We sell cooktops for kitchen islands, where a hood cannot hang overhead. We need a downdraft rangehood that hides in the benchtop behind the cooktop, rises for cooking, and works with our remote extractor fan.

1. Raised, it draws fumes in at least 180 mm above the bench, over a tall pan. It rises within 20 s.
2. Stone suppliers already cut the bench opening: 1137 x 100 mm, corners R10. Benches are 10 to 32 mm thick. A strip of the same stone, up to 9.5 kg, closes the opening flush.
3. The unit is fitted through that opening after the bench is laid, and fixed only to the cabinet's sides, 1160 to 1300 mm apart. Behind the cooktop it may take 220 mm front to back, ducts apart, and 850 mm down from the bench surface.
4. The duct leaves at front or rear (200 mm round), or at either end or below (flat duct; our separate adaptors need a 230 x 80 mm opening). The fan pulls up to 250 Pa. No air passage under 12,000 mm², filter mesh apart.
5. Supply 220 to 240 V, class I. The fan has four speed taps and takes up to 350 W. No mains where spills or wet hands reach.
6. Keys on the cabinet's front: light, slower, faster, timer, on/off.
7. A hand caught during closing is freed by itself within 2 s, and the motor never presses on it.
8. Cleaning needs no tools. Filters are at most 350 mm long. Any access panel opens with 10 to 30 N. Half a litre of spill stays inside.
9. Raised, it withstands a 100 N push at its top edge.
10. At most 50 kg complete, without stone and ducts.
11. 2,000 a year. This is a premium product: finish and quiet running come before the last saving.

We are a sheet-metal shop that also moulds small plastic parts. Our drawing press takes parts up to 500 mm, and we weld by hand.

---

**What the bench and the pan dictate**

1. **Stroke 300 mm.** With the thickest stone, the carriage's top lies 32 + 2.5 (lid) = 34.5 mm below the bench when closed. The light and the lid's magnets take the top 68 mm of the carriage, and the inlet comes under them. An inlet at 180 mm therefore needs 180 + 68 + 34.5 = 283 mm. With 300 the inlet stands 197 mm up.

2. **Lifting load 260 N.** The carriage weighs about 140 N, the stone 95 N, and the seal drags about 25 N.

3. **A casing 96 mm deep with sunken ports.** It must pass a 100 mm opening. A blanking plate screwed on the outside adds 1.4 of gasket, 1 of sheet and 2.4 of screw head, making 100.8 mm. So the round ports sit in pressed pans 6 mm deep. With rivet heads the casing is 97.3 mm deep.

**Getting air through a moving box**

4. **The casing is the duct.** A hose that follows the carriage would have to fold inside 94 mm. Instead a hollow carriage, 1050 x 70 mm, slides in the casing and opens into it. The price is one sliding seal: a 0.5 mm NBR wiper under the rim plate. The raised carriage's foot is at 559 mm, clear of the round ports, whose tops are at 345.

5. **Inlet slot.** The light band slopes back 26 mm and the panel's top edge is 12 mm deep, which leaves 14 mm. Over the 950 mm bay that is 13,300 mm².

6. **Three filters, not one.** One filter would be about 900 mm long. Three of 299 x 201 mm stand in a grease gutter, each behind a spring clip.

7. **1 mm walls with ribs.** Front and back walls of 1.5 mm would add 1.6 m² x 0.5 mm x 7.85 = 6 kg and be only 1.5³ = 3.4 times as stiff. Two hat ribs on each wall, about 3 kg in all, take the suction instead. At 250 Pa the mouth is estimated to close by 1.1 mm of its 2 mm gap, still to be tested.

**Lifting a wide, short carriage**

8. **One actuator in the middle.** It is a bought 12 V unit: 500 N, 20 mm/s, 305 mm stroke, self-locking. At one end, some 450 mm off centre, it would load the guide shoes with 260 x 450 / 116 = 1 kN. Two actuators would need electronics to keep them level.

9. **The rod reaches up into the carriage.** Retracted, its nose is 436 mm above the floor. Pushing on the carriage's foot would need a casing of 436 + 470 = 906 mm, and the brief leaves about 815. So the rod pushes a beam 183 mm above the foot, and the casing is 730 mm high. The beam is 1.5 mm stainless: 260 x 950 / 4 = 62 N·m on about 27,000 mm⁴ gives some 75 MPa.

10. **Racks keep it level.** The shoes are only 116 mm apart, with 1 mm of end play each side, so the carriage could hang about 14 mm askew. An 8 mm shaft across it carries a 20-tooth acetal pinion at each end, running on glass-filled nylon racks. Rack forces of 100 N, up at one end and down at the other, twist the shaft by only 0.8 mm at the racks.

11. **The rod pushes but does not pull.** Its pin runs in 80 mm slots, so the carriage comes down by its own weight. If a hand stops it, the rod sinks on and the magnets on the pin's two ends leave two reed switches. Either one cuts the coil of the lowering relay, and the controller then raises the carriage. The rod's last 5 mm of normal closing must not trip them. The lid is held only by magnets, so it can lift off a finger under its edge.

**Keeping mains away from water**

12. **Three separate units.** The mains inlet, fuse, cut-off switch, 12 V supply and fan relays sit in a power box in the cabinet. Only 12 V reaches the cassette and the key box. The carriage's cord runs in a chain of 28 mm radius, 5.6 times its diameter.

13. **The floor is a trough.** It fills to the end covers' lower screw holes, 9.6 mm up: 9.6 x 1088 x 93 = 0.97 l. The floor port's collar takes 0.17 l of that and the other pieces standing in it 0.04 l, which leaves about 0.76 l. Sealant closes its end seams. The collar, 12 mm high, keeps spills out of a duct below, and a roof over it sheds drips to the rear. Air enters at the roof's two ends, 76 mm high over the collar: 2 x 90 x 76 = 13,700 mm².

**Hanging it in an unknown cabinet**

14. **Telescopic rails.** Two rails run in front of and behind the casing, 195 mm over their ears, and extend from 1160 to 1300 mm. The whole product and the stone weigh about 530 N. Taking all of it on the two jack screws, one at each end and 85.5 mm from the cabinet's side at the widest, each rail carries 530 / 4 x 85.5 = 11 N·m between the brackets, or about 75 MPa in its smaller, inner section.

15. **Jack screws.** The strip is as thick as the bench, so the lid's top belongs level with the bench's underside at any thickness. What varies is the height at which the rails are screwed to the cabinet. Two M5 screws take up 36 mm of that, at 0.8 mm a turn. Four clamp screws then hold the cassette and stop it swinging.

**Materials and making**

- Casing, rails, brackets and power box: galvanised sheet, laser cut and bent. Inside radii equal the thickness, and corners are relieved.
- Carriage, rim and key box: 304 stainless, for steam and grease. Tabs and slots set up the carriage for hand welding, which comes before plastics and magnets go on.
- Lid (2.5 mm) and front panel (0.8 mm): 430 stainless, because magnets hold it.
- Port pans: one shallow draw. At 458 mm they are within the press limit.
- Outlet plate and collar: plain steel, zinc plated after welding.
- Racks, pinions, shoes, magnet holders and keys: moulded, with draft and even walls.
- Light cover: extruded polycarbonate. Gaskets and wiper: die cut.
- Bought: actuator, 12 V supply, switches, cable chain, mesh, magnets, bearings and fasteners.

**Order of assembly**

1. Weld guides, ribs, pans, hangers, lift plate and floor collar to the casing and its back. Seal the collar's foot, then weld the roof over it and seal the trough.
2. Weld the carriage; fit shaft, pinions, shoes, magnets, light and actuator.
3. Lower the carriage into the casing. Pin the actuator and fix the chain through the open back.
4. With the carriage level, push the racks into mesh and screw them from outside.
5. Rivet on the back and seal its corners. Fit wiper, rim plate, rim, covers, filters and panel.
6. On site, fix rails and brackets, lower the cassette through the bench, level and clamp it, then fit cable plate, outlet and lid.

**Check against the brief**

- Inlet height: met, 197 mm with the thickest stone.
- Rise time: 305 / 20 = 15.3 s at rated speed; to be timed under load. Thrust margin 500 / 260 = 1.9.
- Opening: met as drawn. Least clearance is 0.6 mm at the rim's corners and 1.5 mm round the lid. The stone's cutting tolerance comes off that and has to be asked of its suppliers.
- Flush closing: met at any bench thickness, with 36 mm of adjustment for the rails' height.
- Fitting through the bench: met, with 2 mm to spare in depth and in length at the rim. Outlet and cable plates must be off.
- Cabinet width: met, 1160 to 1300 mm.
- Room behind the cooktop: met, 195 mm deep of 220 and 772 mm down of 850, with the power box placed elsewhere in the cabinet.
- Ports: met. At front and rear one plate with a collar fits either port. Flat ducts at the ends or below use your adaptors, and a second blanking plate with its gasket then takes the outlet plate's place. That pair isn't in the model yet and must be added, loose in the box.
- Air passage: met, 13,300 mm² against 12,000. Behaviour at 250 Pa: to be tested.
- Electrical safety and four speeds: laid out for; to be tested.
- Keys: met, five; the cutting laser is to etch their symbols, not yet in the model, on the panel above them.
- Trapped hand: to be tested. The rod should sink up to 15 mm and return, 2 x 15 / 20 = 1.5 s. Meanwhile the hand bears the carriage's weight, up to 235 N with the heaviest stone. The return depends on the controller's program: if that hung, the rod would stop, but the weight would stay on the hand. A circuit that raises the carriage without the program has to be worked out. With a single switch, a failure high in the stroke would let the motor pull once the 80 mm slots were used up. With two in series, the other still cuts the lowering relay's coil, without the controller. If that relay itself stuck, the raising relay would put both motor leads on the same pole and stop the rod, with the weight still on the hand; the new circuit must cover that too. Missed for a finger under the lid's edge: the lid lifts and the carriage sinks on, so these switches do not trip and the finger stays under lid and stone. A switch at each end of the lid must join their loop, so that a lifted lid sends the carriage back up, though not one that merely settles on the rim. A finger 10 mm thick lifts the middle of the lid's end by only about 5 mm; which switch tells that from settling, and where it sits, has to be worked out by trial.
- Cleaning: met for panel, gutter and the filters, 299 mm long of 350 allowed, which need no tools. Missed for the trough and the wiper: the bottom cover and the rim plate are screwed on. The trough needs a hatch with hand knobs on each side of the actuator, which no arm gets past, and the wiper a frame that lifts off by hand once the lid is off. Where the hatches go, the left one past the floor port's roof, how the 5 mm gaps beside the port's collar are wiped, how the frame seals and what holds it down against the seal's 25 N drag have to be worked out. Panel force is estimated near 25 N, close to the limit; to be measured.
- Spill: 0.76 l capacity; tightness to be tested. The rim lies 2.5 mm under the bench and 1 mm short of the opening's edge, unsealed, so a spill down that edge drips into the cabinet. That misses the brief; a sealed joint there is still to be designed. With a bare floor port, spills would run into a duct that leaves below. Half a litre stands about 6.5 mm deep, and the port's collar is 12 mm high. The floor cover's two screw holes lie in the trough, outside the collar: with a duct below, the adaptor's screws or sealant must close them. Whether the fan's air carries drops in under the roof is to be tested.
- 100 N push: to be tested. Each upper shoe takes 100 x 481 / 116 / 2 = 207 N. At the highest setting, one rail takes 100 x 396 / 131 / 2 = 151 N more at each end, which acts at the bracket's arms, 121 mm from the cabinet's side, and raises its 75 MPa to as much as 200. DX51D, which the model still gives the rails, guarantees no yield point, so they need a structural grade such as S250GD.
- Mass: estimated at 45 kg with the loose blanking plate, to be weighed.
- Tooling: met for the press, 458 mm of its 500. Extrusion, die cutting and plating go outside; whether you can mould 330 mm racks and hand-weld 2,000 a year is to be settled with you. Finish: visible sheet is stainless, but its surface and the dressing of welds must be specified. Quiet running: to be tested. Cost: not costed.

Two smaller points stay open. The jack nuts are only clinched, though their load presses them onto their shoulders; whether they turn under it is to be tested. The light cover's barbs slope both ways so that it prises out, which also limits their hold; if a pull test in the warm frees it, the 0.4 mm barbs must grow.

**Fingers, spills and cleaning still unsolved**

The model that follows lacks the lid's switches, the return without the program, the rim's joint to the bench, the trough's hatches and the wiper's lift-off frame. They hold up every unit's release.

design.py (build123d, millimetres) builds the pieces and their assembly, and ends with product, the parts list, where each made piece names the folder of its shop programs. Its other words: bodies: what moves as one, the first standing still; joins: how the copies of a body hold; joints: a tree, each at 0 in the pose drawn; after: joints that move first; holds_by: the pair that keeps a setting, or hand, or load; stops: copies that meet at the end of a range; couples: gears, screws, belts and cables; followers: pushed along until they touch; cables: drawn only; order: each copy with the way it comes from, and how far; show: about six seconds of the product at work; stands: false if it is held, hung or bolted down; mounted: what a wall, door or bench holds; slings: cloth or cord fast to two bodies; carries: the load of its use; yearly: how many are made in a year; spec: the ratings, loads, sizes and flows of such a product. Part 1 of 3:

FILE: design.py
"""Rising downdraft rangehood for a remote fan: cassette, mounting rails, power box and key box."""
import math

from build123d import *


UP, DOWN, LEFT, RIGHT, FRONT, REAR = (0, 0, 1), (0, 0, -1), (-1, 0, 0), (1, 0, 0), (0, -1, 0), (0, 1, 0)
SIDES = (-1, 1)
ON, UNDER = (Align.CENTER, Align.CENTER, Align.MIN), (Align.CENTER, Align.CENTER, Align.MAX)

T = 1  # sheet of casing, carriage and boxes, bent with an inside radius of one thickness
GAP = 0.2  # between the walls at a box's corner
PILOT, CLEAR = 2.8, 3.8  # holes for the 3.5 tapping screws

# Casing. The cassette's origin is the middle of its underside.
BASE = 200  # underside above the power box's feet
CASE_W, CASE_D, CASE_H = 1090, 96, 730
CASE_X, CASE_Y = CASE_W / 2, CASE_D / 2
RIM_W, RIM_D, RIM_END, RIM_SIDE = 1135, 98, 14, 12  # a narrow frame, whose opening runs on past both posts
RIM_R, RIM_INNER_R = 8, 1  # rim and lid pass a bench opening of 1137 x 100 with corners of R10
RIM_T, RIM_GAP, RIM_INSET = 2.5, 2, 1  # the frame, and the plate under it that closes the casing round the carriage
RIM_STUDS = [(i * (RIM_W - RIM_END) / 2, j * 25) for i in SIDES for j in SIDES]  # welded under the frame's ends
RIM_SCREW_Y, RIM_SCREW_PITCH, RIM_SCREW_HOLE, RIM_SINK, STUD_HOLE = 42, 255, 3.4, 6.8, 6
SEAL_T, FOAM_GAP, GASKET_HOLE = 2, 1.4, 4  # gaskets: free, and as squeezed
WIPER_W, WIPER_T, WIPER_GAP, WIPER_GRIP = CASE_W + 4, 0.5, 0.45, 0.2  # length; free, and as clamped; its lip on the carriage
WALL_H = CASE_H - 2 * RIM_T - WIPER_GAP
LIP, LIP_LOW, TOP_LIP = 18, 170, 11  # flanges that carry the back and the rim
TROUGH_H, BEAD = 25, 5  # the floor is a sealed trough for spills
RIB_L, RIB_W, RIB_D, RIB_Z, FLANGE = 1050, 50, 9, (440, 675), 12  # ribs hold the walls against the fan's suction
RIVET_HOLE = 3.3
PORT_D, PORT_Z = 200, 245
OVAL_L, OVAL_W, SIDE_PORT_Z, FLOOR_PORT_X = 230, 80, 135, 209 - CASE_X
COVER_L, COVER_W, COVER_T, COVER_PITCH = 262, 92, 3, 246  # plates that shut the unused ports, stiff enough for two screws
FLOOR_COLLAR_H = 12  # stands higher than the trough can fill
ROOF_L, ROOF_Z, ROOF_FALL, ROOF_LOW = OVAL_L + 26, 94, 8, 27  # sheds drips past the collar; its rear lip ends just over the trough's wall
PLATE_W, PLATE_H, PLATE_LAP = 420, 260, 20
PAN_W, PAN_H, PAN_D, PAN_R, DRAW_R = PLATE_W + 14, PLATE_H + 14, 6, 10, 3  # sinks plate and screws into the wall, so that the casing passes the bench opening
COLLAR_D, COLLAR_L = 199.3, 40  # EN 1506 spigot for 200 duct
CABLE_X, CABLE_Z, CABLE_PLATE_W, CABLE_PLATE_H = 320, 110, 150, 115
CABLE_BOX_W, CABLE_BOX_H, CABLE_BOX_D, CABLE_POST_L = CABLE_PLATE_W + 4, CABLE_PLATE_H + 4, 42, 35  # sinks plate and bushings likewise, and gives the cords room to bend

# Carriage, drawn raised
STROKE = 300
CAR_W, CAR_D, CAR_H, POST_W = 1050, 70, 470, 50
CAR_X, CAR_Y, CAR_TOP = CAR_W / 2, CAR_D / 2, CASE_H + STROKE
CAR_LOW, BAY_X = CAR_TOP - CAR_H, CAR_X - POST_W
BAY_W = 2 * BAY_X
LID_W, LID_D = 1133, 97
LID_T, LID_PIN_HOLE, LID_MAGNET_PITCH = 2.5, 5.7, 280  # stiff enough to carry a strip of stone
BAND_TOP, BAND_LOW, BAND_TILT = 1010, 965, 30
LIGHT_L, LIGHT_W, LIGHT_DOWN = 690, 18, 22
LIGHT_WINDOW_L = LIGHT_L + 2.5  # the cover has room to grow in hot fumes
CATCH_L, CATCH_PITCH, BARB = 10, 300, 0.4  # the light cover's barbs hold on three pairs of short lands
STRIP_L, STRIP_W, STRIP_DEEP, BOARD_T = 680, 10, 7.5, 1.6
PANEL_T, PANEL_TOP, PANEL_LOW, PANEL_PLAY, PANEL_OPEN = 0.8, 962, 748, 1.3, 40
PANEL_EDGE, PANEL_RETURN = 12, 6  # the top edge is folded twice, for stiffness and for the fingers
PIN_D, PIVOT_IN, PIVOT_UP = 4, 8, 7  # the panel's pivot, from its lower front edge
TAIL_L, TAIL_H, TAIL_ROOT, TAIL_REACH = 31, 8, 22, 28  # the panel's tail, from the pivot; it meets a stop pin
PLUNGER_D, PLUNGER_OUT = 7, 5  # the pivots are sprung pins
MAGNET_D, MAGNET_T, HOLDER_D, HOLDER_L, FLOOR_T = 12, 3, 16, 40, 2.5
WALL_Y = PANEL_T + HOLDER_L - CAR_Y  # face of the filter wall
SHELF_Z = CAR_TOP - HOLDER_L
FILTER_W, FILTER_H, FILTER_D, FILTER_T, FILTER_LIP, FILTER_PITCH = 299, 201, 10, 0.8, 8, 300
WINDOW_W, WINDOW_H = 272, 171
GUTTER_H, GUTTER_FLARE = 9, 30  # the filters stand in a grease gutter, whose lip leads them in
STAY_L, STAY_Z, TAB_W = 260, 855, 12  # stays behind the filter wall, and tabs that set the carriage up for welding
CLIP_T, CLIP_W, CLIP_SCREW_UP = 0.3, 14, 12
SENSOR_D, SENSOR_Y, SENSOR_Z = 9, -12, 880

# Lift
LIFT_Y, PIN_TO_PIN, ROD_NOSE, MOTOR_OFF, GLAND = -9, 405, 10, 38, (32, 0, 29)
ROD_STROKE = 305  # the rod runs on in the fork's slots after the carriage has landed
CLEVIS_T, CLEVIS_W, CLEVIS_L, CLEVIS_EYE, PIN_HOLE = 2, 25, 50, 17.5, 6.3
LIFT_PLATE_L, LIFT_PLATE_W, LIFT_PLATE_T = 120, 88, 3  # leads the thrust into the casing's walls
BEAM_T, BEAM_H, APRON_H = 1.5, 20, 45  # leads the thrust to the posts; its front leg closes the carriage under the panel
FORK_W, FORK_SLOT = 44, 80  # the rod only pushes: over the last 80 of closing it cannot pull on a trapped finger
LIFT_SENSOR_X, ROD_MAGNET_D = (34, -38), 6  # a reed switch beside a magnet on each end of the rod's pin opens when the rod leaves a blocked carriage
WIRE_CLIP_X, WIRE_CLIP_PEG, WIRE_CLIP_EYE = (130, 380), 4, 3.6  # its wires run along the beam
LOW_PIN_Z = T + LIFT_PLATE_T + CLEVIS_EYE
TOP_PIN_Z = LOW_PIN_Z + PIN_TO_PIN + ROD_STROKE
BEAM_Z = TOP_PIN_Z + ROD_NOSE + BEAM_T
SILL_Z = BEAM_Z + T
GUIDE_T, GUIDE_W, GUIDE_H, GUIDE_L, GUIDE_Y = 1.5, 20, 12, 456, -14
SHOE_L, SHOE_PITCH, SHOE_PLAY, SHOE_CHAMFER = 36, 18, 0.15, 0.7
END_PLAY, OVERRUN = 1, 8  # at each end of the welded carriage, and from the top of its stroke until the shoes meet the rim plate
SHOE_W, SHOE_H = GUIDE_W - 2 * (GUIDE_T + SHOE_PLAY), CASE_X - T - GUIDE_T - END_PLAY - CAR_X
SHAFT_D, SHAFT_Y, SHAFT_Z = 8, 17, CAR_LOW + 23
BEARING_D, BEARING_FLANGE = 10, 1
MODULE, TEETH, RACK_TEETH, BACKLASH, PRESSURE = 1.5, 20, 70, 0.3, 20
FACE, HUB_D, PINION_BORE, PINION_WEB, CROSS_PIN_D, CROSS_PIN_IN = 8, 15, 8.1, 2.5, 2.5, 3
RACK_W, RACK_H, RACK_SCREW_PITCH, RACK_PLAY = 13, 9, 107.5, 0.3  # its height is from its back to the pitch line
PITCH, PITCH_R = math.pi * MODULE, MODULE * TEETH / 2
SHAFT_L, HUB_X = 1081, CAR_X + BEARING_FLANGE + END_PLAY
HUB_L = SHAFT_L / 2 - HUB_X
RACK_Y, RACK_ROOT = SHAFT_Y + PITCH_R + RACK_PLAY + RACK_H, RACK_H - 1.25 * MODULE
RACK_Z = SHAFT_Z - round(STROKE / 2 / PITCH) * PITCH
SHOE_Z = (SHAFT_Z, WALL_H - OVERRUN - SHOE_L / 2)
LANDING_Z = SHAFT_Z - SHOE_L / 2 - STROKE  # the lower shoes land on the guides' feet as the lid meets the rim
CHAIN_W, CHAIN_H, CHAIN_WALL, CHAIN_R, CHAIN_Y, TONGUE_L = 16, 14, 2, 28, -8, 26  # cable chain that leads into the right post
CHAIN_X, CHAIN_LOOP_Z, CHAIN_ENDS = BAY_X + T + CHAIN_H / 2 - CHAIN_R, 215, {-1: 230, 1: CAR_LOW + 45}

# Mounting rails, drawn at their longest
RAIL_SPAN, RAIL_SHORTEST, RAIL_OVER, RAIL_BETWEEN = 1300, 1160, 195, 107  # 195 is over the ears, 107 between the channels
RAIL_T, RAIL_W, RAIL_H, RAIL_TOP, RAIL_PLAY, RAIL_LAP = 1.5, 24, 16, 716, 0.4, 210
RAIL_Y = (RAIL_BETWEEN + RAIL_W) / 2
RAIL_EAR_Y = RAIL_OVER / 2 - RAIL_Y  # the ears' tips, from the middle of their rail
LOCKS, LOCK_DROP = (30, 190), 10  # locking screws, from the middle of the rail
GRID_L, GRID_H, GRID_FROM_END = 116, 32, 28  # the perforated tab; its height is from the rail's top
GRID_PITCH, GRID_COLUMNS, GRID_ROWS, GRID_DROP = 7, 15, 3, 18
RAIL_FRONT = {-1: -RAIL_W / 2, 1: RAIL_T - RAIL_W / 2}  # face with the grid: outer section on the left, inner on the right
BRACKET_T, ADJUST, CLAMP_HOLE = 2, 36, 5.5  # end brackets, on which the cassette is levelled and clamped
WEB_X, LEDGE_Z, BRACKET_W, BRACKET_H = 553, RAIL_TOP - GRID_H - 5, 22, 16  # the port covers pass inside the brackets' webs
BRACKET_L = 2 * RAIL_Y + BRACKET_T
BRACKET_Y = {s: RAIL_FRONT[s] + RAIL_T + BRACKET_T / 2 for s in SIDES}
ARM_X, ARM_Z = 529, RAIL_TOP - GRID_DROP + (GRID_ROWS - 1) * GRID_PITCH / 2  # each arm's slot finds two of the grid's holes at any span
JACK_X, JACK_L, JACK_PITCH, JACK_OUT = 564.5, 45, 0.8, 6.5  # M5 jack screws, turned from below; their tips over the ledge at the lowest setting
HANGER_W, HANGER_H, CLAMP_PITCH, CLAMP_DROP = 64, 88, 40, 48  # the clamp screws' drop under the ledge is at the lowest setting
NUT_PLATE_L, NUT_PLATE_W, NUT_PLATE_T = 26, 12, 4
NUT_PLATE_HOLES = [(-GRID_PITCH, 0), (GRID_PITCH, 0)]

# Power box. Its origin is the middle of the box's underside.
POWER_L, POWER_D, POWER_H, LEDGE_L, FOOT_H = 520, 200, 75, 138, 5
POWER_X, POWER_Y = POWER_L / 2, POWER_D / 2
CAP_W, CAP_L, CAP_H, CAP_X = 68, 162, 24, -337  # cover of the fan terminals
MAIN_L, MAIN_W, MAIN_X, MAIN_Y, STANDOFF_L = 170, 110, 90, -10, 8
MAIN_HOLES = [(x, y) for x in (-79, 0, 79) for y in (-49, 49)]
SUPPLY_X, SUPPLY_Y, SUPPLY_HOLES = -150, -30, [(x, y) for x in (-52.5, 52.5) for y in (-38.5, 38.5)]
INLET_X, SWITCH_X, ENTRY_Z = -200, -130, 36

# Key box. Its origin is its middle.
KEYBOX_L, KEYBOX_S = 230, 55
KEY_D, KEY_PROUD, KEY_PLAY, KEY_X = 23.5, 1.5, 0.6, (-58, -25, 8, 56, 89)
KEYBOARD_L, KEYBOARD_W, BOSS_L, TACT_H, TACT_HEAD = 200, 44, 8, 7.3, 3.8
KEY_FLANGE_D, KEY_FLANGE_Z = KEY_D + 3, BOSS_L - KEY_PLAY - 1.3  # keeps the key behind the panel
KEY_BUSH_X = -93  # the cord runs straight on to a plug on the back of the board
KEYBOX_HOLES = [(i * 100, j * 15) for i in SIDES for j in SIDES]  # its back is screwed to a cabinet's front, which has a hole for the cord
KEYBOARD_HOLES = [(x, y) for x in (-78, -41.5, 24.5, 72.5) for y in (-16, 16)]

# Cords and standard parts
CORD, MOTOR_CORD, FAN_CORD = 6.8, 5, 9.2
FLEX = MOTOR_CORD  # four-core drag-chain cable, made to run at a radius of five diameters
BUSHES = {CORD: (12, 10.8, 6.4, 16), MOTOR_CORD: (10, 9, 5.6, 14), FAN_CORD: (15.9, 14.3, 8, 20)}  # strain relief bushings: hole, its flats, head, length
CLINCH_NUTS = {3: (4.2, 6.3, 1.5), 5: (6.4, 8.7, 2)}  # hole, body and its height
WASHERS = {4: 0.5, 5: 0.6, 6: 1.6}  # thickness


def seat(point, out, along=None):
    """A place on a face, with z pointing out of the face."""
    return Location(Plane(point, x_dir=along or (REAR if out[0] else RIGHT), z_dir=out))


def spread(places, points, z=0):
    return [place * Pos(x, y, z) for place in places for x, y in points]


def polar(r, degrees):
    return r * math.cos(math.radians(degrees)), r * math.sin(math.radians(degrees))


# Places of the pieces and their screws
HOOD, POWER, KEYBOX = Pos(0, 0, BASE), Pos(-125, -630, FOOT_H), Pos((RAIL_SPAN - KEYBOX_L) / 2, -420, 530)
PANS = [seat((0, s * (CASE_Y - T), PORT_Z), (0, s, 0)) for s in SIDES]
PLATES = [pan * Pos(0, 0, T + FOAM_GAP - PAN_D) for pan in PANS]
RIBS = [seat((0, s * (CASE_Y - T), z), (0, -s, 0)) for s in SIDES for z in RIB_Z]
PLATE_HOLES = [(i * (PLATE_W - PLATE_LAP) / 4, j * (PLATE_H - PLATE_LAP) / 2) for i in range(-2, 3) for j in (-1, 0, 1) if j or abs(i) == 2]
COVERS = [seat((s * (CASE_X + FOAM_GAP), 0, SIDE_PORT_Z), (s, 0, 0), UP) for s in SIDES] + [seat((FLOOR_PORT_X, 0, -FOAM_GAP), DOWN)]
COVER_HOLES = [(s * COVER_PITCH / 2, 0) for s in SIDES]
CABLE_BOX = seat((CABLE_X, T - CASE_Y, CABLE_Z), FRONT)
CABLE_PLATE = CABLE_BOX * Pos(0, 0, CABLE_POST_L - CABLE_BOX_D)
CABLE_PLATE_HOLES, CABLE_ENTRIES = [(i * 64, j * 46) for i in SIDES for j in SIDES], [(0, 3), (0, -24)]
MOTOR_BUSH, BOX_BUSH = [seat((s * CABLE_BOX_W / 2, 20, -19), (s, 0, 0)) for s in SIDES]
BOX_STRIP, STRIP_HOLES = Pos(0, 34, T - CABLE_BOX_D), [(-16, 0), (16, 0)]
RACKS = [seat((s * (CASE_X - T - RACK_W / 2), RACK_Y, RACK_Z), FRONT, UP) for s in SIDES]
RACK_HOLES = [k * RACK_SCREW_PITCH for k in (-1.5, -0.5, 0.5, 1.5)]
RACK_SCREWS = [seat((s * CASE_X, RACK_Y - RACK_ROOT / 2, RACK_Z + z), (s, 0, 0)) for s in SIDES for z in RACK_HOLES]
RIVETS = [seat((x, CASE_Y, z), REAR) for x, z in [(s * (CASE_X - 10), z) for s in SIDES for z in (180, 255, 610, 710)] + [(k * 260, TROUGH_H - 7) for k in range(-2, 3)]]
RIM_HOLES = [(k * RIM_SCREW_PITCH, s * RIM_SCREW_Y) for s in SIDES for k in range(-2, 3)]
RIM_NUTS = [seat((x, y, WALL_H - T), DOWN) for x, y in RIM_HOLES]
BRACKETS = [Pos(s * WEB_X, BRACKET_Y[s], LEDGE_Z) * Rot(0, 0, 90 - 90 * s) for s in SIDES]
CLAMP_SEATS, JACK_SEAT = [seat((0, s * CLAMP_PITCH / 2, -CLAMP_DROP), RIGHT) for s in SIDES], Pos(JACK_X - WEB_X, 0)  # from a bracket's origin
CLAMPS, JACKS = [end * place for end in BRACKETS for place in CLAMP_SEATS], [end * JACK_SEAT for end in BRACKETS]
LIFT = Pos(0, LIFT_Y, LOW_PIN_Z)
CLEVIS_PIN, FORK_PIN = seat((0, LIFT_Y + CLEVIS_W / 2, LOW_PIN_Z), REAR), seat((FORK_W / 2, LIFT_Y, TOP_PIN_Z), RIGHT)
TONGUES = [seat((CHAIN_X - CHAIN_R, CHAIN_Y - CHAIN_W / 2, CHAIN_ENDS[-1]), REAR, UP), seat((BAY_X + T, CHAIN_Y, CHAIN_ENDS[1]), RIGHT, UP)]
CHAIN_SCREWS = spread(TONGUES, [(9, 0), (20, 0)], CHAIN_WALL)
WALL_TABS = {s: [seat((s * BAY_X, WALL_Y + T / 2, z), (s, 0, 0), UP) for z in (780, 930)] for s in SIDES}
BAND_TABS = {s: [seat((s * BAY_X, -1, BAND_LOW + T / 2), (s, 0, 0))] for s in SIDES}
BEAM_TABS = {s: [seat((s * BAY_X, GUIDE_Y, BEAM_Z - BEAM_T / 2), (s, 0, 0))] for s in SIDES}
SHOES = {s: [seat((s * CAR_X, GUIDE_Y, z), (s, 0, 0), UP) for z in SHOE_Z] for s in SIDES}
SHOE_HOLES = [(s * SHOE_PITCH / 2, 0) for s in SIDES]
BEARINGS = {s: seat((s * CAR_X, SHAFT_Y, SHAFT_Z), (s, 0, 0)) for s in SIDES}
PINIONS = [seat((s * HUB_X, SHAFT_Y, SHAFT_Z), (s, 0, 0)) for s in SIDES]
PIVOT = Vector(0, PIVOT_IN - CAR_Y, PANEL_LOW + PIVOT_UP)
PANEL_STOP = PIVOT + Vector(0, TAIL_REACH, TAIL_H + PIN_D / 2).rotate(Axis.X, PANEL_OPEN)
PIVOT_PINS, STOP_PINS = [{s: seat((s * x, p.Y, p.Z), (-s, 0, 0)) for s in SIDES} for x, p in ((BAY_X + T, PIVOT), (BAY_X, PANEL_STOP))]
PANEL_HOLDERS = [seat((s * (BAY_X - 14), WALL_Y, PANEL_TOP - 24), FRONT) for s in SIDES]
LID_HOLDERS = [seat((k * LID_MAGNET_PITCH, 20, SHELF_Z), UP) for k in (-1.5, -0.5, 0.5, 1.5)]
LID_PINS = [seat((s * (CAR_X - POST_W / 2), 0, CAR_TOP), DOWN) for s in SIDES]
SENSOR, LIFT_SENSORS = seat((BAY_X, SENSOR_Y, SENSOR_Z), LEFT), [seat((x, WALL_Y + T, TOP_PIN_Z), REAR) for x in LIFT_SENSOR_X]
WIRE_CLIPS = [seat((x, WALL_Y + T - BEAM_T, TOP_PIN_Z), FRONT) for x in WIRE_CLIP_X]
LIGHT = Pos(0, -CAR_Y, BAND_TOP) * Rot(90 + BAND_TILT, 0, 0) * Pos(0, -LIGHT_DOWN)
FILTERS = [Pos(k * FILTER_PITCH, WALL_Y, SILL_Z) for k in (-1, 0, 1)]
CLIP_SCREWS = [place * seat((0, -CLIP_T, FILTER_H + CLIP_SCREW_UP), FRONT) for place in FILTERS]
LOCK_SCREWS = [seat((-x, s * RAIL_Y - RAIL_W / 2, RAIL_TOP - LOCK_DROP), FRONT) for s in SIDES for x in LOCKS]
NUT_PLATES = [seat((s * ARM_X, k * RAIL_Y + BRACKET_Y[s] + BRACKET_T / 2, ARM_Z), FRONT) for k in SIDES for s in SIDES]

BACK_Y = POWER_Y - T  # outside of the power box's rear wall
MAIN, SUPPLY = Pos(MAIN_X, MAIN_Y, T + STANDOFF_L - T), Pos(SUPPLY_X, SUPPLY_Y, T)
INLET, SWITCH = [seat((x, BACK_Y, ENTRY_Z), REAR, LEFT) for x in (INLET_X, SWITCH_X)]
FAN_STRIP = Pos(CAP_X, 20, T) * Rot(0, 0, -90)

EARTHS = [Pos(-175, 45), Pos(-120, 35), seat((-POWER_X, -20, 55), RIGHT), seat((CAP_X + CAP_W / 2, -35, 14), LEFT)]  # mains; supply and fan; the two covers
END_BUSHES = [seat((POWER_X, y, ENTRY_Z), RIGHT) for y in (45, 15, -45)]
REAR_BUSHES = [seat((x, BACK_Y, 14), REAR) for x in (20 - POWER_X, CAP_X + 11, CAP_X - 11)]
LID_SCREWS = [seat((s * 230, POWER_Y, POWER_H - 10), REAR) for s in SIDES]
FLOOR_SCREWS = [seat((s * 200, 9 - POWER_Y, 0), DOWN) for s in SIDES]
CAP_SCREWS = [seat((CAP_X + s * (CAP_W / 2 - 8), 16 + s * 50, 0), DOWN) for s in SIDES]
FEET = [Pos(x, s * 70) for x in (25 - POWER_X - LEDGE_L, POWER_X - 25) for s in SIDES]

KEYBOARD = seat((0, T + BOSS_L - KEYBOX_S / 2, 0), FRONT)
KEYS = spread([KEYBOARD], [(x, 0) for x in KEY_X])
KEY_BUSH = seat((KEY_BUSH_X, KEYBOX_S / 2, 0), REAR)
KEYBOX_SCREWS = [seat((s * 80, KEYBOX_S / 2 - 9, -KEYBOX_S / 2), DOWN) for s in SIDES]

# Sheet metal features
def folded(plane, width, *outline, t=T, r=None):
    """Sheet bent along an outline, with the metal on the outline's left; half the width lies each side of the plane."""
    r, line = r or t, [Vector(p) for p in outline]
    left = [(b - a).normalized().rotate(Axis.Z, 90) for a, b in zip(line, line[1:])]
    other = [p + (m + n) * t / (1 + m.dot(n)) for p, m, n in zip(line, left[:1] + left, left + left[-1:])]
    outside = [m.cross(n).Z > 0 for m, n in zip(left, left[1:])]
    with BuildPart() as sheet:
        with BuildSketch(plane):
            with BuildLine():
                FilletPolyline(*line, radius=[r + t if o else r for o in outside])
                FilletPolyline(*other, radius=[r if o else r + t for o in outside])
                Line(line[0], other[0])
                Line(line[-1], other[-1])
            make_face()
        extrude(amount=width / 2, both=True)
    return sheet.part


def tray(floor, corners, *folds, t=T):
    """Adds folds that cross on a floor with the given normal, relieved at the corners to half a thickness past the bends."""
    for fold in folds:
        bend = fold.faces().filter_by(GeomType.CYLINDER)[0].axis_of_rotation.direction
        with BuildPart() as reliefs, Locations(*[seat(corner, floor, bend) for corner in corners]):
            Box(5 * t, 2 * CASE_W, 5 * t)
        add(fold - reliefs.part)


def tabs(places, t=T):
    """Adds the tabs that enter the posts' slots."""
    with Locations(*places[-1], *places[1]):
        Box(TAB_W, t, T, align=ON)


def pierce(d, places, reach=4):
    with Locations(*places):
        Cylinder(d / 2, 2 * reach, mode=Mode.SUBTRACT)


def pierce_for_bushes(places, cord=CORD):
    """Round with two flats, for strain relief bushings."""
    hole, flats, *_ = BUSHES[cord]
    with BuildPart() as punch:
        Cylinder(hole / 2, 6)
        Box(hole, flats, 6, mode=Mode.INTERSECT)
    with Locations(*places):
        add(punch.part, mode=Mode.SUBTRACT)


def turned(*profile):
    with BuildPart() as part:
        with BuildSketch(Plane.XZ):
            Polygon(*profile, align=None)
        revolve(axis=Axis.Z)
    return part.part


# Casing
def make_casing():
    x, y, inset = CASE_X, CASE_Y, T + GAP
    lip_top = WALL_H - 3 * T
    with BuildPart() as casing:
        tray(FRONT, [(s * x, -y, z) for s in SIDES for z in (0, WALL_H)],
             folded(Plane.XY.offset(WALL_H / 2), WALL_H - 2 * inset, (-x, y - T), (-x, -y), (x, -y), (x, y - T)),
             folded(Plane.YZ, CASE_W - 2 * inset, (TOP_LIP - y, WALL_H), (-y, WALL_H), (-y, 0), (y - T, 0), (y - T, TROUGH_H)))
        with Locations((0, y, LIP_LOW - T)):  # the ends' lips stop short of the floor, so that it can be bent
            Box(CASE_W, 7 * T, WALL_H, align=ON, mode=Mode.SUBTRACT)
        for s in SIDES:
            add(folded(Plane.XY.offset((LIP_LOW + lip_top) / 2), lip_top - LIP_LOW, *[(s * x, 0), (s * x, y - T), (s * (x - LIP), y - T)][::s]))
        with BuildSketch(PANS[0]):
            RectangleRounded(PAN_W, PAN_H, PAN_R)
        extrude(amount=T, mode=Mode.SUBTRACT)
        with Locations(CABLE_BOX):
            Box(CABLE_BOX_W - 2 * T, CABLE_BOX_H - 2 * T, 4, mode=Mode.SUBTRACT)
        with BuildSketch(*COVERS):
            SlotOverall(OVAL_L, OVAL_W)
        extrude(amount=-4, mode=Mode.SUBTRACT)
        pierce(PILOT, spread(COVERS, COVER_HOLES))
        pierce(CLEAR, RACK_SCREWS)
        pierce(RIVET_HOLE, RIVETS)
        pierce(CLINCH_NUTS[3][0], RIM_NUTS)
    return casing.part


def make_casing_back():
    with BuildPart() as back:
        add(folded(Plane.YZ, CASE_W, (CASE_Y, 0), (CASE_Y, WALL_H), (CASE_Y - TOP_LIP, WALL_H)))
        with BuildSketch(PANS[1]):
            RectangleRounded(PAN_W, PAN_H, PAN_R)
        extrude(amount=T, mode=Mode.SUBTRACT)
        pierce(RIVET_HOLE, RIVETS)
        pierce(CLINCH_NUTS[3][0], RIM_NUTS)
    return back.part


def make_wall_rib():
    """A hat that makes a closed box with the wall; its slopes shed what runs down."""
    crown, foot = RIB_W / 2, RIB_W / 2 + RIB_D - T
    half = [(crown, RIB_D - T), (foot, 0), (foot + FLANGE, 0)]
    with BuildPart() as rib:
        add(folded(Plane.YZ, RIB_L, *[(-y, z) for y, z in half[::-1]], *half))
    return rib.part


def make_port_pan(flange=FLANGE, pierced=True):
    """Pressed, with walls at 45 degrees. Its flange is spot welded behind a window in the casing."""
    deep, wall = PAN_D - T, T * math.tan(math.radians(45 / 2))
    with BuildPart() as pan:
        with BuildSketch():
            RectangleRounded(PAN_W + 2 * flange, PAN_H + 2 * flange, PAN_R)
        extrude(amount=-T)
        for z, out, mode in ((-T, wall, Mode.ADD), (0, 0, Mode.SUBTRACT)):
            with BuildSketch(Plane.XY.offset(z)):
                RectangleRounded(PAN_W + 2 * out, PAN_H + 2 * out, PAN_R + out)
            extrude(amount=-deep, taper=45, mode=mode)
        back, floor, under, face = pan.faces().filter_by(Plane.XY).sort_by(Axis.Z)
        fillet(floor.edges() + under.inner_wires().edges(), DRAW_R)
        fillet(back.edges() + face.inner_wires().edges(), DRAW_R + T)
        if pierced:
            Hole(PORT_D / 2)
            pierce(CLINCH_NUTS[3][0], PLATE_HOLES, PAN_D)
    return pan.part


def make_rim():
    with BuildPart() as rim:
        with BuildSketch():
            RectangleRounded(RIM_W, RIM_D, RIM_R)
            RectangleRounded(RIM_W - 2 * RIM_END, RIM_D - 2 * RIM_SIDE, RIM_INNER_R, mode=Mode.SUBTRACT)
        extrude(amount=-RIM_T)
    return rim.part


def make_rim_plate(drilled=True):
    """It ties the casing's walls and clamps the wiper; the rim covers its screws."""
    with BuildPart() as plate:
        with BuildSketch():
            RectangleRounded(RIM_W - 2 * RIM_INSET, RIM_D - 2 * RIM_INSET, RIM_R)
            RectangleRounded(CAR_W + 2 * RIM_GAP, CAR_D + 2 * RIM_GAP, RIM_GAP, mode=Mode.SUBTRACT)
        extrude(amount=-RIM_T)
        pierce(STUD_HOLE, RIM_STUDS)
        if drilled:
            with Locations(*RIM_HOLES):
                CounterSinkHole(RIM_SCREW_HOLE / 2, RIM_SINK / 2, counter_sink_angle=90)
    return plate.part


def make_wiper():
    with BuildPart() as wiper:
        with BuildSketch():
            RectangleRounded(WIPER_W, CASE_D, 2)
            Rectangle(CAR_W - 2 * WIPER_GRIP, CAR_D - 2 * WIPER_GRIP, mode=Mode.SUBTRACT)
        extrude(amount=-WIPER_T)
        pierce(GASKET_HOLE, RIM_HOLES)
    return wiper.part


def make_blanking_plate():
    with BuildPart() as plate:
        with BuildSketch():
            RectangleRounded(PLATE_W, PLATE_H, 2)
        extrude(amount=T)
        pierce(CLEAR, PLATE_HOLES)
    return plate.part


def make_outlet_plate():
    with BuildPart() as plate:
        add(make_blanking_plate())
        Hole(COLLAR_D / 2)
    return plate.part


def make_duct_collar():
    with BuildPart() as collar:
        Cylinder(COLLAR_D / 2, COLLAR_L, align=ON)
        Hole(COLLAR_D / 2 - T)
    return collar.part


def make_plate_gasket():
    with BuildPart() as gasket:
        with BuildSketch():
            RectangleRounded(PLATE_W, PLATE_H, 2)
            RectangleRounded(PLATE_W - 2 * PLATE_LAP, PLATE_H - 2 * PLATE_LAP, 2, mode=Mode.SUBTRACT)
        extrude(amount=-SEAL_T)
        pierce(GASKET_HOLE, PLATE_HOLES)
    return gasket.part


def make_port_cover():
    with BuildPart() as cover:
        with BuildSketch():
            SlotOverall(COVER_L, COVER_W)
        extrude(amount=COVER_T)
        pierce(CLEAR, COVER_HOLES)
    return cover.part


def make_cover_gasket():
    with BuildPart() as gasket:
        with BuildSketch():
            SlotOverall(COVER_L, COVER_W)
            SlotOverall(OVAL_L, OVAL_W, mode=Mode.SUBTRACT)
        extrude(amount=-SEAL_T)
        pierce(GASKET_HOLE, COVER_HOLES)
    return gasket.part


def make_floor_collar():
    """Stands round the floor port and keeps the trough's spills out of a duct below."""
    with BuildPart() as collar:
        with BuildSketch():
            SlotOverall(OVAL_L + 2 * T, OVAL_W + 2 * T)
            SlotOverall(OVAL_L, OVAL_W, mode=Mode.SUBTRACT)
        extrude(amount=FLOOR_COLLAR_H)
    return collar.part


def make_port_roof():
    """Hangs on the front wall over the floor port and falls to the rear; air enters at its ends."""
    front, rear = T - CASE_Y, CASE_Y - 3 * T
    with BuildPart() as roof:
        add(folded(Plane.YZ, ROOF_L, (rear, ROOF_LOW), (rear, ROOF_Z - ROOF_FALL), (front, ROOF_Z), (front, ROOF_Z - FLANGE)))
    return roof.part


def make_cable_plate():
    with BuildPart() as plate:
        with BuildSketch():
            RectangleRounded(CABLE_PLATE_W, CABLE_PLATE_H, 2)
        extrude(amount=T)
        pierce(CLEAR, CABLE_PLATE_HOLES)
        pierce_for_bushes(CABLE_ENTRIES)
    return plate.part


def make_cable_box():
    """A tray under z = 0. Its flanges are spot welded behind a window in the casing."""
    x, y, low, inset = CABLE_BOX_W / 2, CABLE_BOX_H / 2, -CABLE_BOX_D, T + GAP
    with BuildPart() as box:
        tray(UP, [(i * x, j * y, low) for i in SIDES for j in SIDES],
             *[folded(plane, 2 * (v - inset), (-u - FLANGE, -T), (-u, -T), (-u, low), (u, low), (u, -T), (u + FLANGE, -T)) for plane, u, v in ((Plane.XZ, x, y), (Plane.YZ, y, x))])
        pierce_for_bushes([BOX_BUSH], FLEX)
        pierce_for_bushes([MOTOR_BUSH], MOTOR_CORD)
        pierce(4.2, CABLE_PLATE_HOLES, CABLE_BOX_D)
        pierce(1.7, spread([BOX_STRIP], STRIP_HOLES))
    return box.part


# Lift
def make_guide_rail():
    """A channel along x, from the face of the foot on which the lower shoe lands."""
    y, t, start = GUIDE_W / 2, GUIDE_T, 1.5 * GUIDE_T
    with BuildPart() as rail:
        add(folded(Plane.YZ.offset((start + GUIDE_L) / 2), GUIDE_L - start, (-y, GUIDE_H), (-y, 0), (y, 0), (y, GUIDE_H), t=t))
        add(folded(Plane.XZ, GUIDE_W - 4 * t, (-t, GUIDE_H), (-t, 0), (start, 0), t=t))
    return rail.part


def make_guide_shoe():
    with BuildPart() as shoe:
        with BuildSketch(Plane.XY.offset(SHOE_H)):
            RectangleRounded(SHOE_L, SHOE_W, 4)
        extrude(amount=-SHOE_H, taper=0.6)
        chamfer(shoe.faces().sort_by(Axis.Z)[-1].edges(), SHOE_CHAMFER)
        with BuildSketch(Plane.XY.offset(SHOE_H)):
            RectangleRounded(SHOE_L - 2 * FLOOR_T, SHOE_W - 2 * FLOOR_T, 2)
        extrude(amount=FLOOR_T - SHOE_H, taper=1, mode=Mode.SUBTRACT)
        pierce(CLEAR, SHOE_HOLES)
    return shoe.part


def rack_pins():
    """The drafted holes for a rack's screws."""
    return [seat((x, 0, RACK_ROOT / 2), REAR) * Cone(PILOT / 2 + 0.12, PILOT / 2 - 0.12, 2 * RACK_W, mode=Mode.PRIVATE) for x in RACK_HOLES]


def make_rack():
    root, tip, slope = RACK_ROOT, RACK_H + MODULE, math.tan(math.radians(PRESSURE))
    half = PITCH / 4 - BACKLASH / 4
    with BuildPart() as rack:
        with BuildSketch():
            Rectangle(RACK_TEETH * PITCH, RACK_W)
        extrude(amount=tip, taper=0.6)
        with BuildSketch(Plane.XZ):  # tooth gaps
            with Locations((0, root)):
                with GridLocations(PITCH, 0, RACK_TEETH + 1, 1):
                    Trapezoid(2 * (PITCH / 2 - half + MODULE * slope), tip - root, 90 + PRESSURE, align=(Align.CENTER, Align.MIN))
        extrude(amount=RACK_W, both=True, mode=Mode.SUBTRACT)
        with BuildSketch():  # cored out between the screw bosses
            with GridLocations(RACK_SCREW_PITCH, 0, 3, 1):
                with GridLocations(RACK_SCREW_PITCH / 2 - 2, 0, 2, 1):
                    RectangleRounded(RACK_SCREW_PITCH / 2 - 4, RACK_W - 5, 1)
        extrude(amount=root - 2.2, taper=1, mode=Mode.SUBTRACT)
        add(rack_pins(), mode=Mode.SUBTRACT)
    return rack.part


def make_pinion(drilled=True):
    base, root, tip = PITCH_R * math.cos(math.radians(PRESSURE)), PITCH_R - 1.25 * MODULE, PITCH_R + MODULE

    def involute(r):
        return math.degrees(math.sqrt(r * r - base * base) / base - math.acos(base / r))

    half = 90 / TEETH - math.degrees(BACKLASH / 4 / PITCH_R) + involute(PITCH_R)
    flank = [(r, half - involute(r)) for r in (base, PITCH_R, tip)]
    with BuildPart() as pinion:
        with BuildSketch(Plane.XY.offset(HUB_L)):
            with BuildLine():
                for a in range(0, 360, 360 // TEETH):
                    for s in SIDES:
                        Line(polar(root, a + s * half), polar(base, a + s * half))
                        ThreePointArc(*[polar(r, a + s * b) for r, b in flank])
                    CenterArc((0, 0), tip, a - flank[-1][1], 2 * flank[-1][1])
                    CenterArc((0, 0), root, a + half, 360 / TEETH - 2 * half)
            make_face()
        extrude(amount=-FACE)
        mid, hub, rim = HUB_L - FACE / 2, HUB_D / 2, root - 2.6
        add(turned((0, 0), (hub - 0.2, 0), (hub, mid), (0, mid)))
        for s in SIDES:  # cored to a web from both sides
            face, web = mid + s * FACE / 2, mid + s * PINION_WEB / 2
            add(turned((hub - 0.1, face), (rim + 0.1, face), (rim, web), (hub, web)), mode=Mode.SUBTRACT)
        Cone(SHAFT_D / 2 - 0.35, SHAFT_D / 2 - 0.15, HUB_L, align=ON, mode=Mode.SUBTRACT)
        if drilled:
            Hole(PINION_BORE / 2)
            pierce(CROSS_PIN_D, [seat((0, 0, CROSS_PIN_IN), RIGHT)], HUB_D / 2)
    return pinion.part


def make_shaft():
    with BuildPart() as shaft:
        Cylinder(SHAFT_D / 2, SHAFT_L, rotation=(0, 90, 0))
        pierce(CROSS_PIN_D, [seat((s * (HUB_X + CROSS_PIN_IN), 0, 0), REAR) for s in SIDES], SHAFT_D)
    return shaft.part


def make_clevis():
    y, high = CLEVIS_W / 2, CLEVIS_EYE + 10
    with BuildPart() as clevis:
        add(folded(Plane.YZ, CLEVIS_L, (-y, high), (-y, 0), (y, 0), (y, high), t=CLEVIS_T))
        fillet(clevis.edges().filter_by(Axis.Y).group_by(Axis.Z)[-1], 6)
        pierce(PIN_HOLE, [seat((0, 0, CLEVIS_EYE), REAR)], CLEVIS_W)
    return clevis.part


def make_lift_plate():
    with BuildPart() as plate:
        with BuildSketch():
            RectangleRounded(LIFT_PLATE_L, LIFT_PLATE_W, 3)
        extrude(amount=LIFT_PLATE_T)
    return plate.part


def make_lift_beam():
    rear = WALL_Y + T
    with BuildPart() as beam:
        add(folded(Plane.YZ, BAY_W, (rear, BEAM_Z - BEAM_H), (rear, BEAM_Z), (-CAR_Y, BEAM_Z), (-CAR_Y, BEAM_Z - APRON_H), t=BEAM_T))
        tabs(BEAM_TABS, BEAM_T)
        pierce(SENSOR_D + 0.2, LIFT_SENSORS)
        pierce(WIRE_CLIP_PEG + 0.2, WIRE_CLIPS)
    return beam.part


def make_fork_cheek():
    """The beam rests on the rod's nose, and two cheeks under it guide the rod's pin, which is their origin."""
    x = FORK_W / 2
    with BuildPart() as cheek:
        add(folded(Plane.XZ, CLEVIS_W, (x, -FORK_SLOT - 10), (x, ROD_NOSE - BEAM_T), (x + 15, ROD_NOSE - BEAM_T), t=BEAM_T))
        fillet(cheek.edges().filter_by(Axis.X).group_by(Axis.Z)[0], 6)
        with BuildSketch(Plane.YZ), Locations((0, -FORK_SLOT / 2)):
            SlotCenterToCenter(FORK_SLOT + 1, PIN_HOLE, rotation=90)
        extrude(amount=x, mode=Mode.SUBTRACT)
    return cheek.part


def make_chain_bracket():
    x, wall, face = CHAIN_X - CHAIN_R, T - CASE_Y, CHAIN_Y - CHAIN_W / 2
    with BuildPart() as bracket:
        add(folded(Plane.XY.offset(CHAIN_ENDS[-1] + TONGUE_L / 2), TONGUE_L, (x + 8, face), (x - 12, face), (x - 12, wall), (x + 8, wall), t=GUIDE_T))
        pierce(PILOT, CHAIN_SCREWS)
    return bracket.part

# Carriage
def make_post(side):
    outline = [(side * BAY_X, WALL_Y + 5), (side * BAY_X, -CAR_Y), (side * CAR_X, -CAR_Y), (side * CAR_X, CAR_Y - T)]
    with BuildPart() as post:
        add(folded(Plane.XY.offset(CAR_LOW + (CAR_H - T) / 2), CAR_H - T, *outline[::side]))
        chamfer(post.edges().filter_by(Axis.X).group_by(Axis.Y)[-1], T)  # clears the back's bends
        for places, t in ((WALL_TABS[side] + BAND_TABS[side], T), (BEAM_TABS[side], BEAM_T)):
            with Locations(*places):
                Box(TAB_W + GAP, t + GAP, 4, mode=Mode.SUBTRACT)
        pierce(PILOT, spread(SHOES[side], SHOE_HOLES))
        pierce(BEARING_D + 0.1, [BEARINGS[side]])
        pierce(PLUNGER_D, [PIVOT_PINS[side]])
        if side > 0:
            pierce(SENSOR_D + 0.2, [SENSOR])
            pierce(PILOT, CHAIN_SCREWS)
            pierce(8, [place * Pos(0, 0, POST_W - 2 * T) for place in CHAIN_SCREWS[2:]])  # for these screws and their driver
    return post.part


def make_left_post():
    return make_post(-1)


def make_right_post():
    return make_post(1)


def make_carriage_back():
    with BuildPart() as back:
        add(folded(Plane.YZ, CAR_W, (CAR_Y - FLANGE, CAR_LOW - T), (CAR_Y, CAR_LOW - T), (CAR_Y, CAR_TOP), (-CAR_Y, CAR_TOP)))
        pierce(HOLDER_D + 1, [place * Pos(0, 0, HOLDER_L) for place in LID_HOLDERS])
        pierce(LID_PIN_HOLE, LID_PINS[:1])
        with BuildSketch(LID_PINS[1]):
            SlotCenterToCenter(2, LID_PIN_HOLE)
        extrude(amount=T, mode=Mode.SUBTRACT)
    return back.part


def make_back_stay():
    """A channel across the air passage, on which the back leans under suction."""
    x, front, rear = FLANGE / 2 + T, WALL_Y + T, CAR_Y - T
    with BuildPart() as stay:
        add(folded(Plane.XY, STAY_L, (x, rear), (-x, rear), (-x, front), (x, front)))
    return stay.part

def make_filter_wall():
    foot, flare = WALL_Y - FILTER_D, GUTTER_H * math.tan(math.radians(GUTTER_FLARE))
    with BuildPart() as wall:
        add(folded(Plane.YZ, BAY_W, (CAR_Y - T, SHELF_Z), (WALL_Y, SHELF_Z), (WALL_Y, SILL_Z), (foot, SILL_Z), (foot - flare, SILL_Z + GUTTER_H)))
        tabs(WALL_TABS)
        with Locations(*FILTERS), Locations((0, 0, FILTER_H / 2)):
            Box(WINDOW_W, 4, WINDOW_H, mode=Mode.SUBTRACT)
        pierce(PILOT, CLIP_SCREWS + PANEL_HOLDERS + LID_HOLDERS)
    return wall.part


def make_light_band():
    back = (BAND_TOP - BAND_LOW) * math.tan(math.radians(BAND_TILT))
    with BuildPart() as band:
        add(folded(Plane.YZ, BAY_W, (-CAR_Y, CAR_TOP - T), (-CAR_Y, BAND_TOP), (back - CAR_Y, BAND_LOW), (WALL_Y, BAND_LOW)))
        tabs(BAND_TABS)
        with BuildSketch(LIGHT):
            Rectangle(LIGHT_WINDOW_L, LIGHT_W + 4 * BARB)
            with GridLocations(CATCH_PITCH, LIGHT_W + 2 * BARB, 3, 2):
                Rectangle(CATCH_L, 2 * BARB, mode=Mode.SUBTRACT)
            with Locations((-LIGHT_WINDOW_L / 2, 0)):  # notch for a blade, to prise the light out
                Rectangle(4, 8)
        extrude(amount=-T, mode=Mode.SUBTRACT)
    return band.part


def light_cover_section():
    """A face, two legs with grooves for the strip, and arms that spring out behind the window, with barbs that slope both ways."""
    edge, leg, top, low = LIGHT_W / 2, STRIP_W / 2 + 0.2, 0.4 - STRIP_DEEP, -STRIP_DEEP - BOARD_T
    half = [(edge + 1.4, 1.2), (edge + 2, 0.6), (edge + 2, 0), (leg + 1, 0), (leg + 1, low), (edge - 2, low), (edge - 1.1, -0.5), (edge - 0.1, -0.5),
            (edge - 0.1, 0.05 - T), (edge + BARB, -T - BARB - 0.05), (edge - 0.3, -3.5), (edge - 1, low - 1.1), (leg - 1, low - 1.1), (leg - 1, low), (leg, low), (leg, top),
            (leg - 1, top), (leg - 1, top + 1.1), (leg, top + 1.1), (leg, 0)]
    return half + [(-y, z) for y, z in reversed(half)]


def make_light_cover():
    with BuildPart() as cover:
        with BuildSketch(Plane.YZ):
            Polygon(*light_cover_section()[::-1], align=None)
        extrude(amount=LIGHT_L / 2, both=True)
    return cover.part


def make_front_panel():
    t, x, y = PANEL_T, BAY_X - PANEL_PLAY, -CAR_Y
    high, mid = PANEL_TOP - PANEL_LOW - 2 * (t + GAP), (PANEL_TOP + PANEL_LOW) / 2
    with BuildPart() as panel:
        tray(FRONT, [(s * x, y, z) for s in SIDES for z in (PANEL_LOW, PANEL_TOP)],
             folded(Plane.XY.offset(mid), high, (-x, y + 2 * PIVOT_IN), (-x, y), (x, y), (x, y + 2 * PIVOT_IN), t=t),
             folded(Plane.YZ, 2 * (x - t - GAP), (y + PANEL_EDGE, PANEL_TOP - PANEL_RETURN), (y + PANEL_EDGE, PANEL_TOP), (y, PANEL_TOP),
                    (y, PANEL_LOW), (y + 2 * PIVOT_IN, PANEL_LOW), t=t), t=t)
        with BuildSketch(*[seat(PIVOT + Vector(side, 0, 0), RIGHT) for side in (-x, x - t)]):  # tails, over the gutter's lip
            low = t + GAP - PIVOT_UP
            Polygon((0, low), (PIVOT_IN, low), (PIVOT_IN - low, 0), (TAIL_L, 0), (TAIL_L, TAIL_H), (TAIL_REACH - PIN_D, TAIL_H), (PIVOT_IN, TAIL_ROOT), (0, TAIL_ROOT), align=None)
        extrude(amount=t)
        pierce(PIN_D + 0.3, PIVOT_PINS.values())
    return panel.part


def make_lid():
    with BuildPart() as lid:
        with BuildSketch():
            RectangleRounded(LID_W, LID_D, RIM_R)
        extrude(amount=LID_T)
    return lid.part


def make_magnet_holder():
    r, bed = MAGNET_D / 2 + 0.05, HOLDER_L - MAGNET_T
    with BuildPart() as holder:
        add(turned((CLEAR / 2, 0), (HOLDER_D / 2 - 1, 0), (HOLDER_D / 2, HOLDER_L), (r, HOLDER_L), (r, bed), (5.4, bed), (4.7, FLOOR_T), (CLEAR / 2, FLOOR_T)))
    return holder.part


def make_filter_frame(crimped=True):
    """A channel on all four sides. Its lips stand straight until the mesh is in."""
    t, x, y, top = FILTER_T, FILTER_W / 2, -FILTER_D, FILTER_H

    def section(a, b):
        straight = FILTER_LIP - 1.6 * t
        return [(a + FILTER_LIP, 0), (a, 0), (a, y), (b, y), (b, 0), (b - FILTER_LIP, 0)] if crimped else [(a, straight), (a, y), (b, y), (b, straight)]

    with BuildPart() as corners, Locations(*[(s * x, -2.5 * t, top / 2) for s in SIDES]):
        Box(2 * (FILTER_LIP + GAP), FILTER_D, top, align=(Align.CENTER, Align.MIN, Align.CENTER))
    with BuildPart() as frame:
        tray(FRONT, [(s * x, y, z) for s in SIDES for z in (0, top)],
             folded(Plane.XY.offset(top / 2), top - 2 * (t + GAP), *section(-x, x), t=t),
             folded(Plane.ZY, FILTER_W - 2 * (t + GAP), *section(0, top), t=t) - corners.part, t=t)
        with Locations((0, y, top / 2)):
            Box(WINDOW_W, 4, WINDOW_H, mode=Mode.SUBTRACT)
        pull = (top + WINDOW_H) / 2
        add(folded(Plane.YZ, 50, (y, pull), (y, pull - 3), (y - 10, pull - 3), t=t))  # finger tab
        fillet(frame.edges().filter_by(Axis.Z).group_by(Axis.Y)[0], 3)
    return frame.part


def make_filter_clip():
    nose = -FILTER_D - 0.3  # the ramp behind it presses on the frame's top corner
    with BuildPart() as clip:
        add(folded(Plane.YZ, CLIP_W, (nose - 9, 1.7), (nose, -1.4), (nose + 4.4, 3), (0, 3), (0, CLIP_SCREW_UP + 5), t=CLIP_T, r=4 * CLIP_T))
        pierce(CLEAR, [seat((0, 0, CLIP_SCREW_UP), REAR)], 1)
    return clip.part


# Mounting
def make_rail(inner):
    """One rail section, from the middle of the whole rail; the inner one slides in the outer."""
    t, way = RAIL_T, 1 if inner else -1
    start, top = (-RAIL_LAP, -t) if inner else (0, 0)
    front, rear = RAIL_FRONT[way], RAIL_W / 2 - (t + RAIL_PLAY) * inner
    end, ear_h = way * RAIL_SPAN / 2, RAIL_H + top - 2.5 * t
    stop, grid, ear_z = end - way * 2.5 * t, end - way * (GRID_FROM_END + GRID_L / 2), ear_h / 2 - RAIL_H
    with BuildPart() as rail:
        add(folded(Plane.YZ.offset((start + stop) / 2), abs(stop - start), (rear, -RAIL_H), (rear, top), (front, top), (front, -RAIL_H), t=t))
        for s, leg in zip(SIDES, (front + t, rear - t)):  # each leg ends in an ear, folded outward and screwed to the cabinet's side
            add(folded(Plane.XY.offset(ear_z), ear_h, *[(stop, leg), (end, leg), (end, s * RAIL_EAR_Y)][::s * way], t=t))
            pierce(4.5, [seat((end, s * (RAIL_EAR_Y - 8), ear_z), RIGHT)], t)
        with BuildSketch(seat((grid, front, -GRID_H), FRONT)):
            RectangleRounded(GRID_L, GRID_H - RAIL_H / 2, 3, align=(Align.CENTER, Align.MIN))
        extrude(amount=-t)
        with Locations(seat((grid, front, -GRID_DROP), FRONT)), GridLocations(GRID_PITCH, GRID_PITCH, GRID_COLUMNS, GRID_ROWS):
            Hole(2.25, t)
        travel = RAIL_SPAN - RAIL_SHORTEST
        if inner:
            pierce(3.3, [seat((-x, front, -LOCK_DROP), FRONT) for x in LOCKS], t)
        else:
            with BuildSketch(*[seat((-x - travel / 2, front, -LOCK_DROP), FRONT) for x in LOCKS]):
                SlotCenterToCenter(travel, 4.5)
            extrude(amount=-t, mode=Mode.SUBTRACT)
    return rail.part


def make_outer_rail():
    return make_rail(False)


def make_inner_rail():
    return make_rail(True)


def make_end_bracket():
    """A ledge that hangs from both rails by two arms, with a web under it. Its origin is the middle of the corner between the two."""
    t, y, x, z = BRACKET_T, BRACKET_L / 2, ARM_X - WEB_X, ARM_Z - LEDGE_Z
    root, half, tip = 2.5 * t, NUT_PLATE_W / 2, x - 2.5 * GRID_PITCH
    with BuildPart() as bracket:
        add(folded(Plane.YZ.offset((root + BRACKET_W) / 2), BRACKET_W - root, (-y, root), (-y, -t), (y, -t), (y, root), t=t))
        add(folded(Plane.XZ, BRACKET_L - 6 * t, (root, 0), (0, 0), (0, -BRACKET_H), t=t))
        with BuildSketch(Plane.YZ):  # the web's tongue, slotted for the clamp screws
            with Locations((0, -10 - CLAMP_DROP / 2)):
                RectangleRounded(HANGER_W, CLAMP_DROP, 4)
        extrude(amount=t)
        with BuildSketch(*CLAMP_SEATS), Locations((0, ADJUST / 2)):
            SlotCenterToCenter(ADJUST, CLAMP_HOLE, rotation=90)
        extrude(amount=t, mode=Mode.SUBTRACT)
        with BuildSketch(*[seat((0, side, 0), FRONT) for side in (t - y, y)]):  # arms
            Polygon((root, root), (BRACKET_W, root), (BRACKET_W, z + half - BRACKET_W), (0, z + half), (tip, z + half), (tip, z - half), (2 * root + half - z, z - half), align=None)
            with Locations((x, z)):
                SlotCenterToCenter(3 * GRID_PITCH, 4.5, mode=Mode.SUBTRACT)
        extrude(amount=t)
        pierce(CLINCH_NUTS[5][0], [JACK_SEAT])
    return bracket.part


def make_hanger():
    """Spot welded on the casing's end. Its flange lies on the jack screw, and its raised face on the bracket's web; it has the bracket's origin."""
    t, wall, z = BRACKET_T, CASE_X - WEB_X, -CLAMP_DROP
    slope, top = -wall - t, JACK_OUT + t
    ridge = [(wall, z + 10 + slope), (-t, z + 10), (-t, z - 10), (wall, z - 10 - slope)]
    with BuildPart() as hanger:
        add(folded(Plane.XZ, HANGER_W, (RIM_W / 2 - WEB_X, top), (wall, top), *ridge, (wall, top - HANGER_H), t=t))
        fillet(hanger.edges().filter_by(Axis.Z).group_by(Axis.X)[-1], 5)
        pierce(CLINCH_NUTS[5][0], CLAMP_SEATS)
    return hanger.part


def make_nut_plate(drilled=True):
    with BuildPart() as plate:
        with BuildSketch():
            RectangleRounded(NUT_PLATE_L, NUT_PLATE_W, 2)
        extrude(amount=-NUT_PLATE_T)
        if drilled:
            pierce(4, NUT_PLATE_HOLES, NUT_PLATE_T)  # tapped M4
    return plate.part
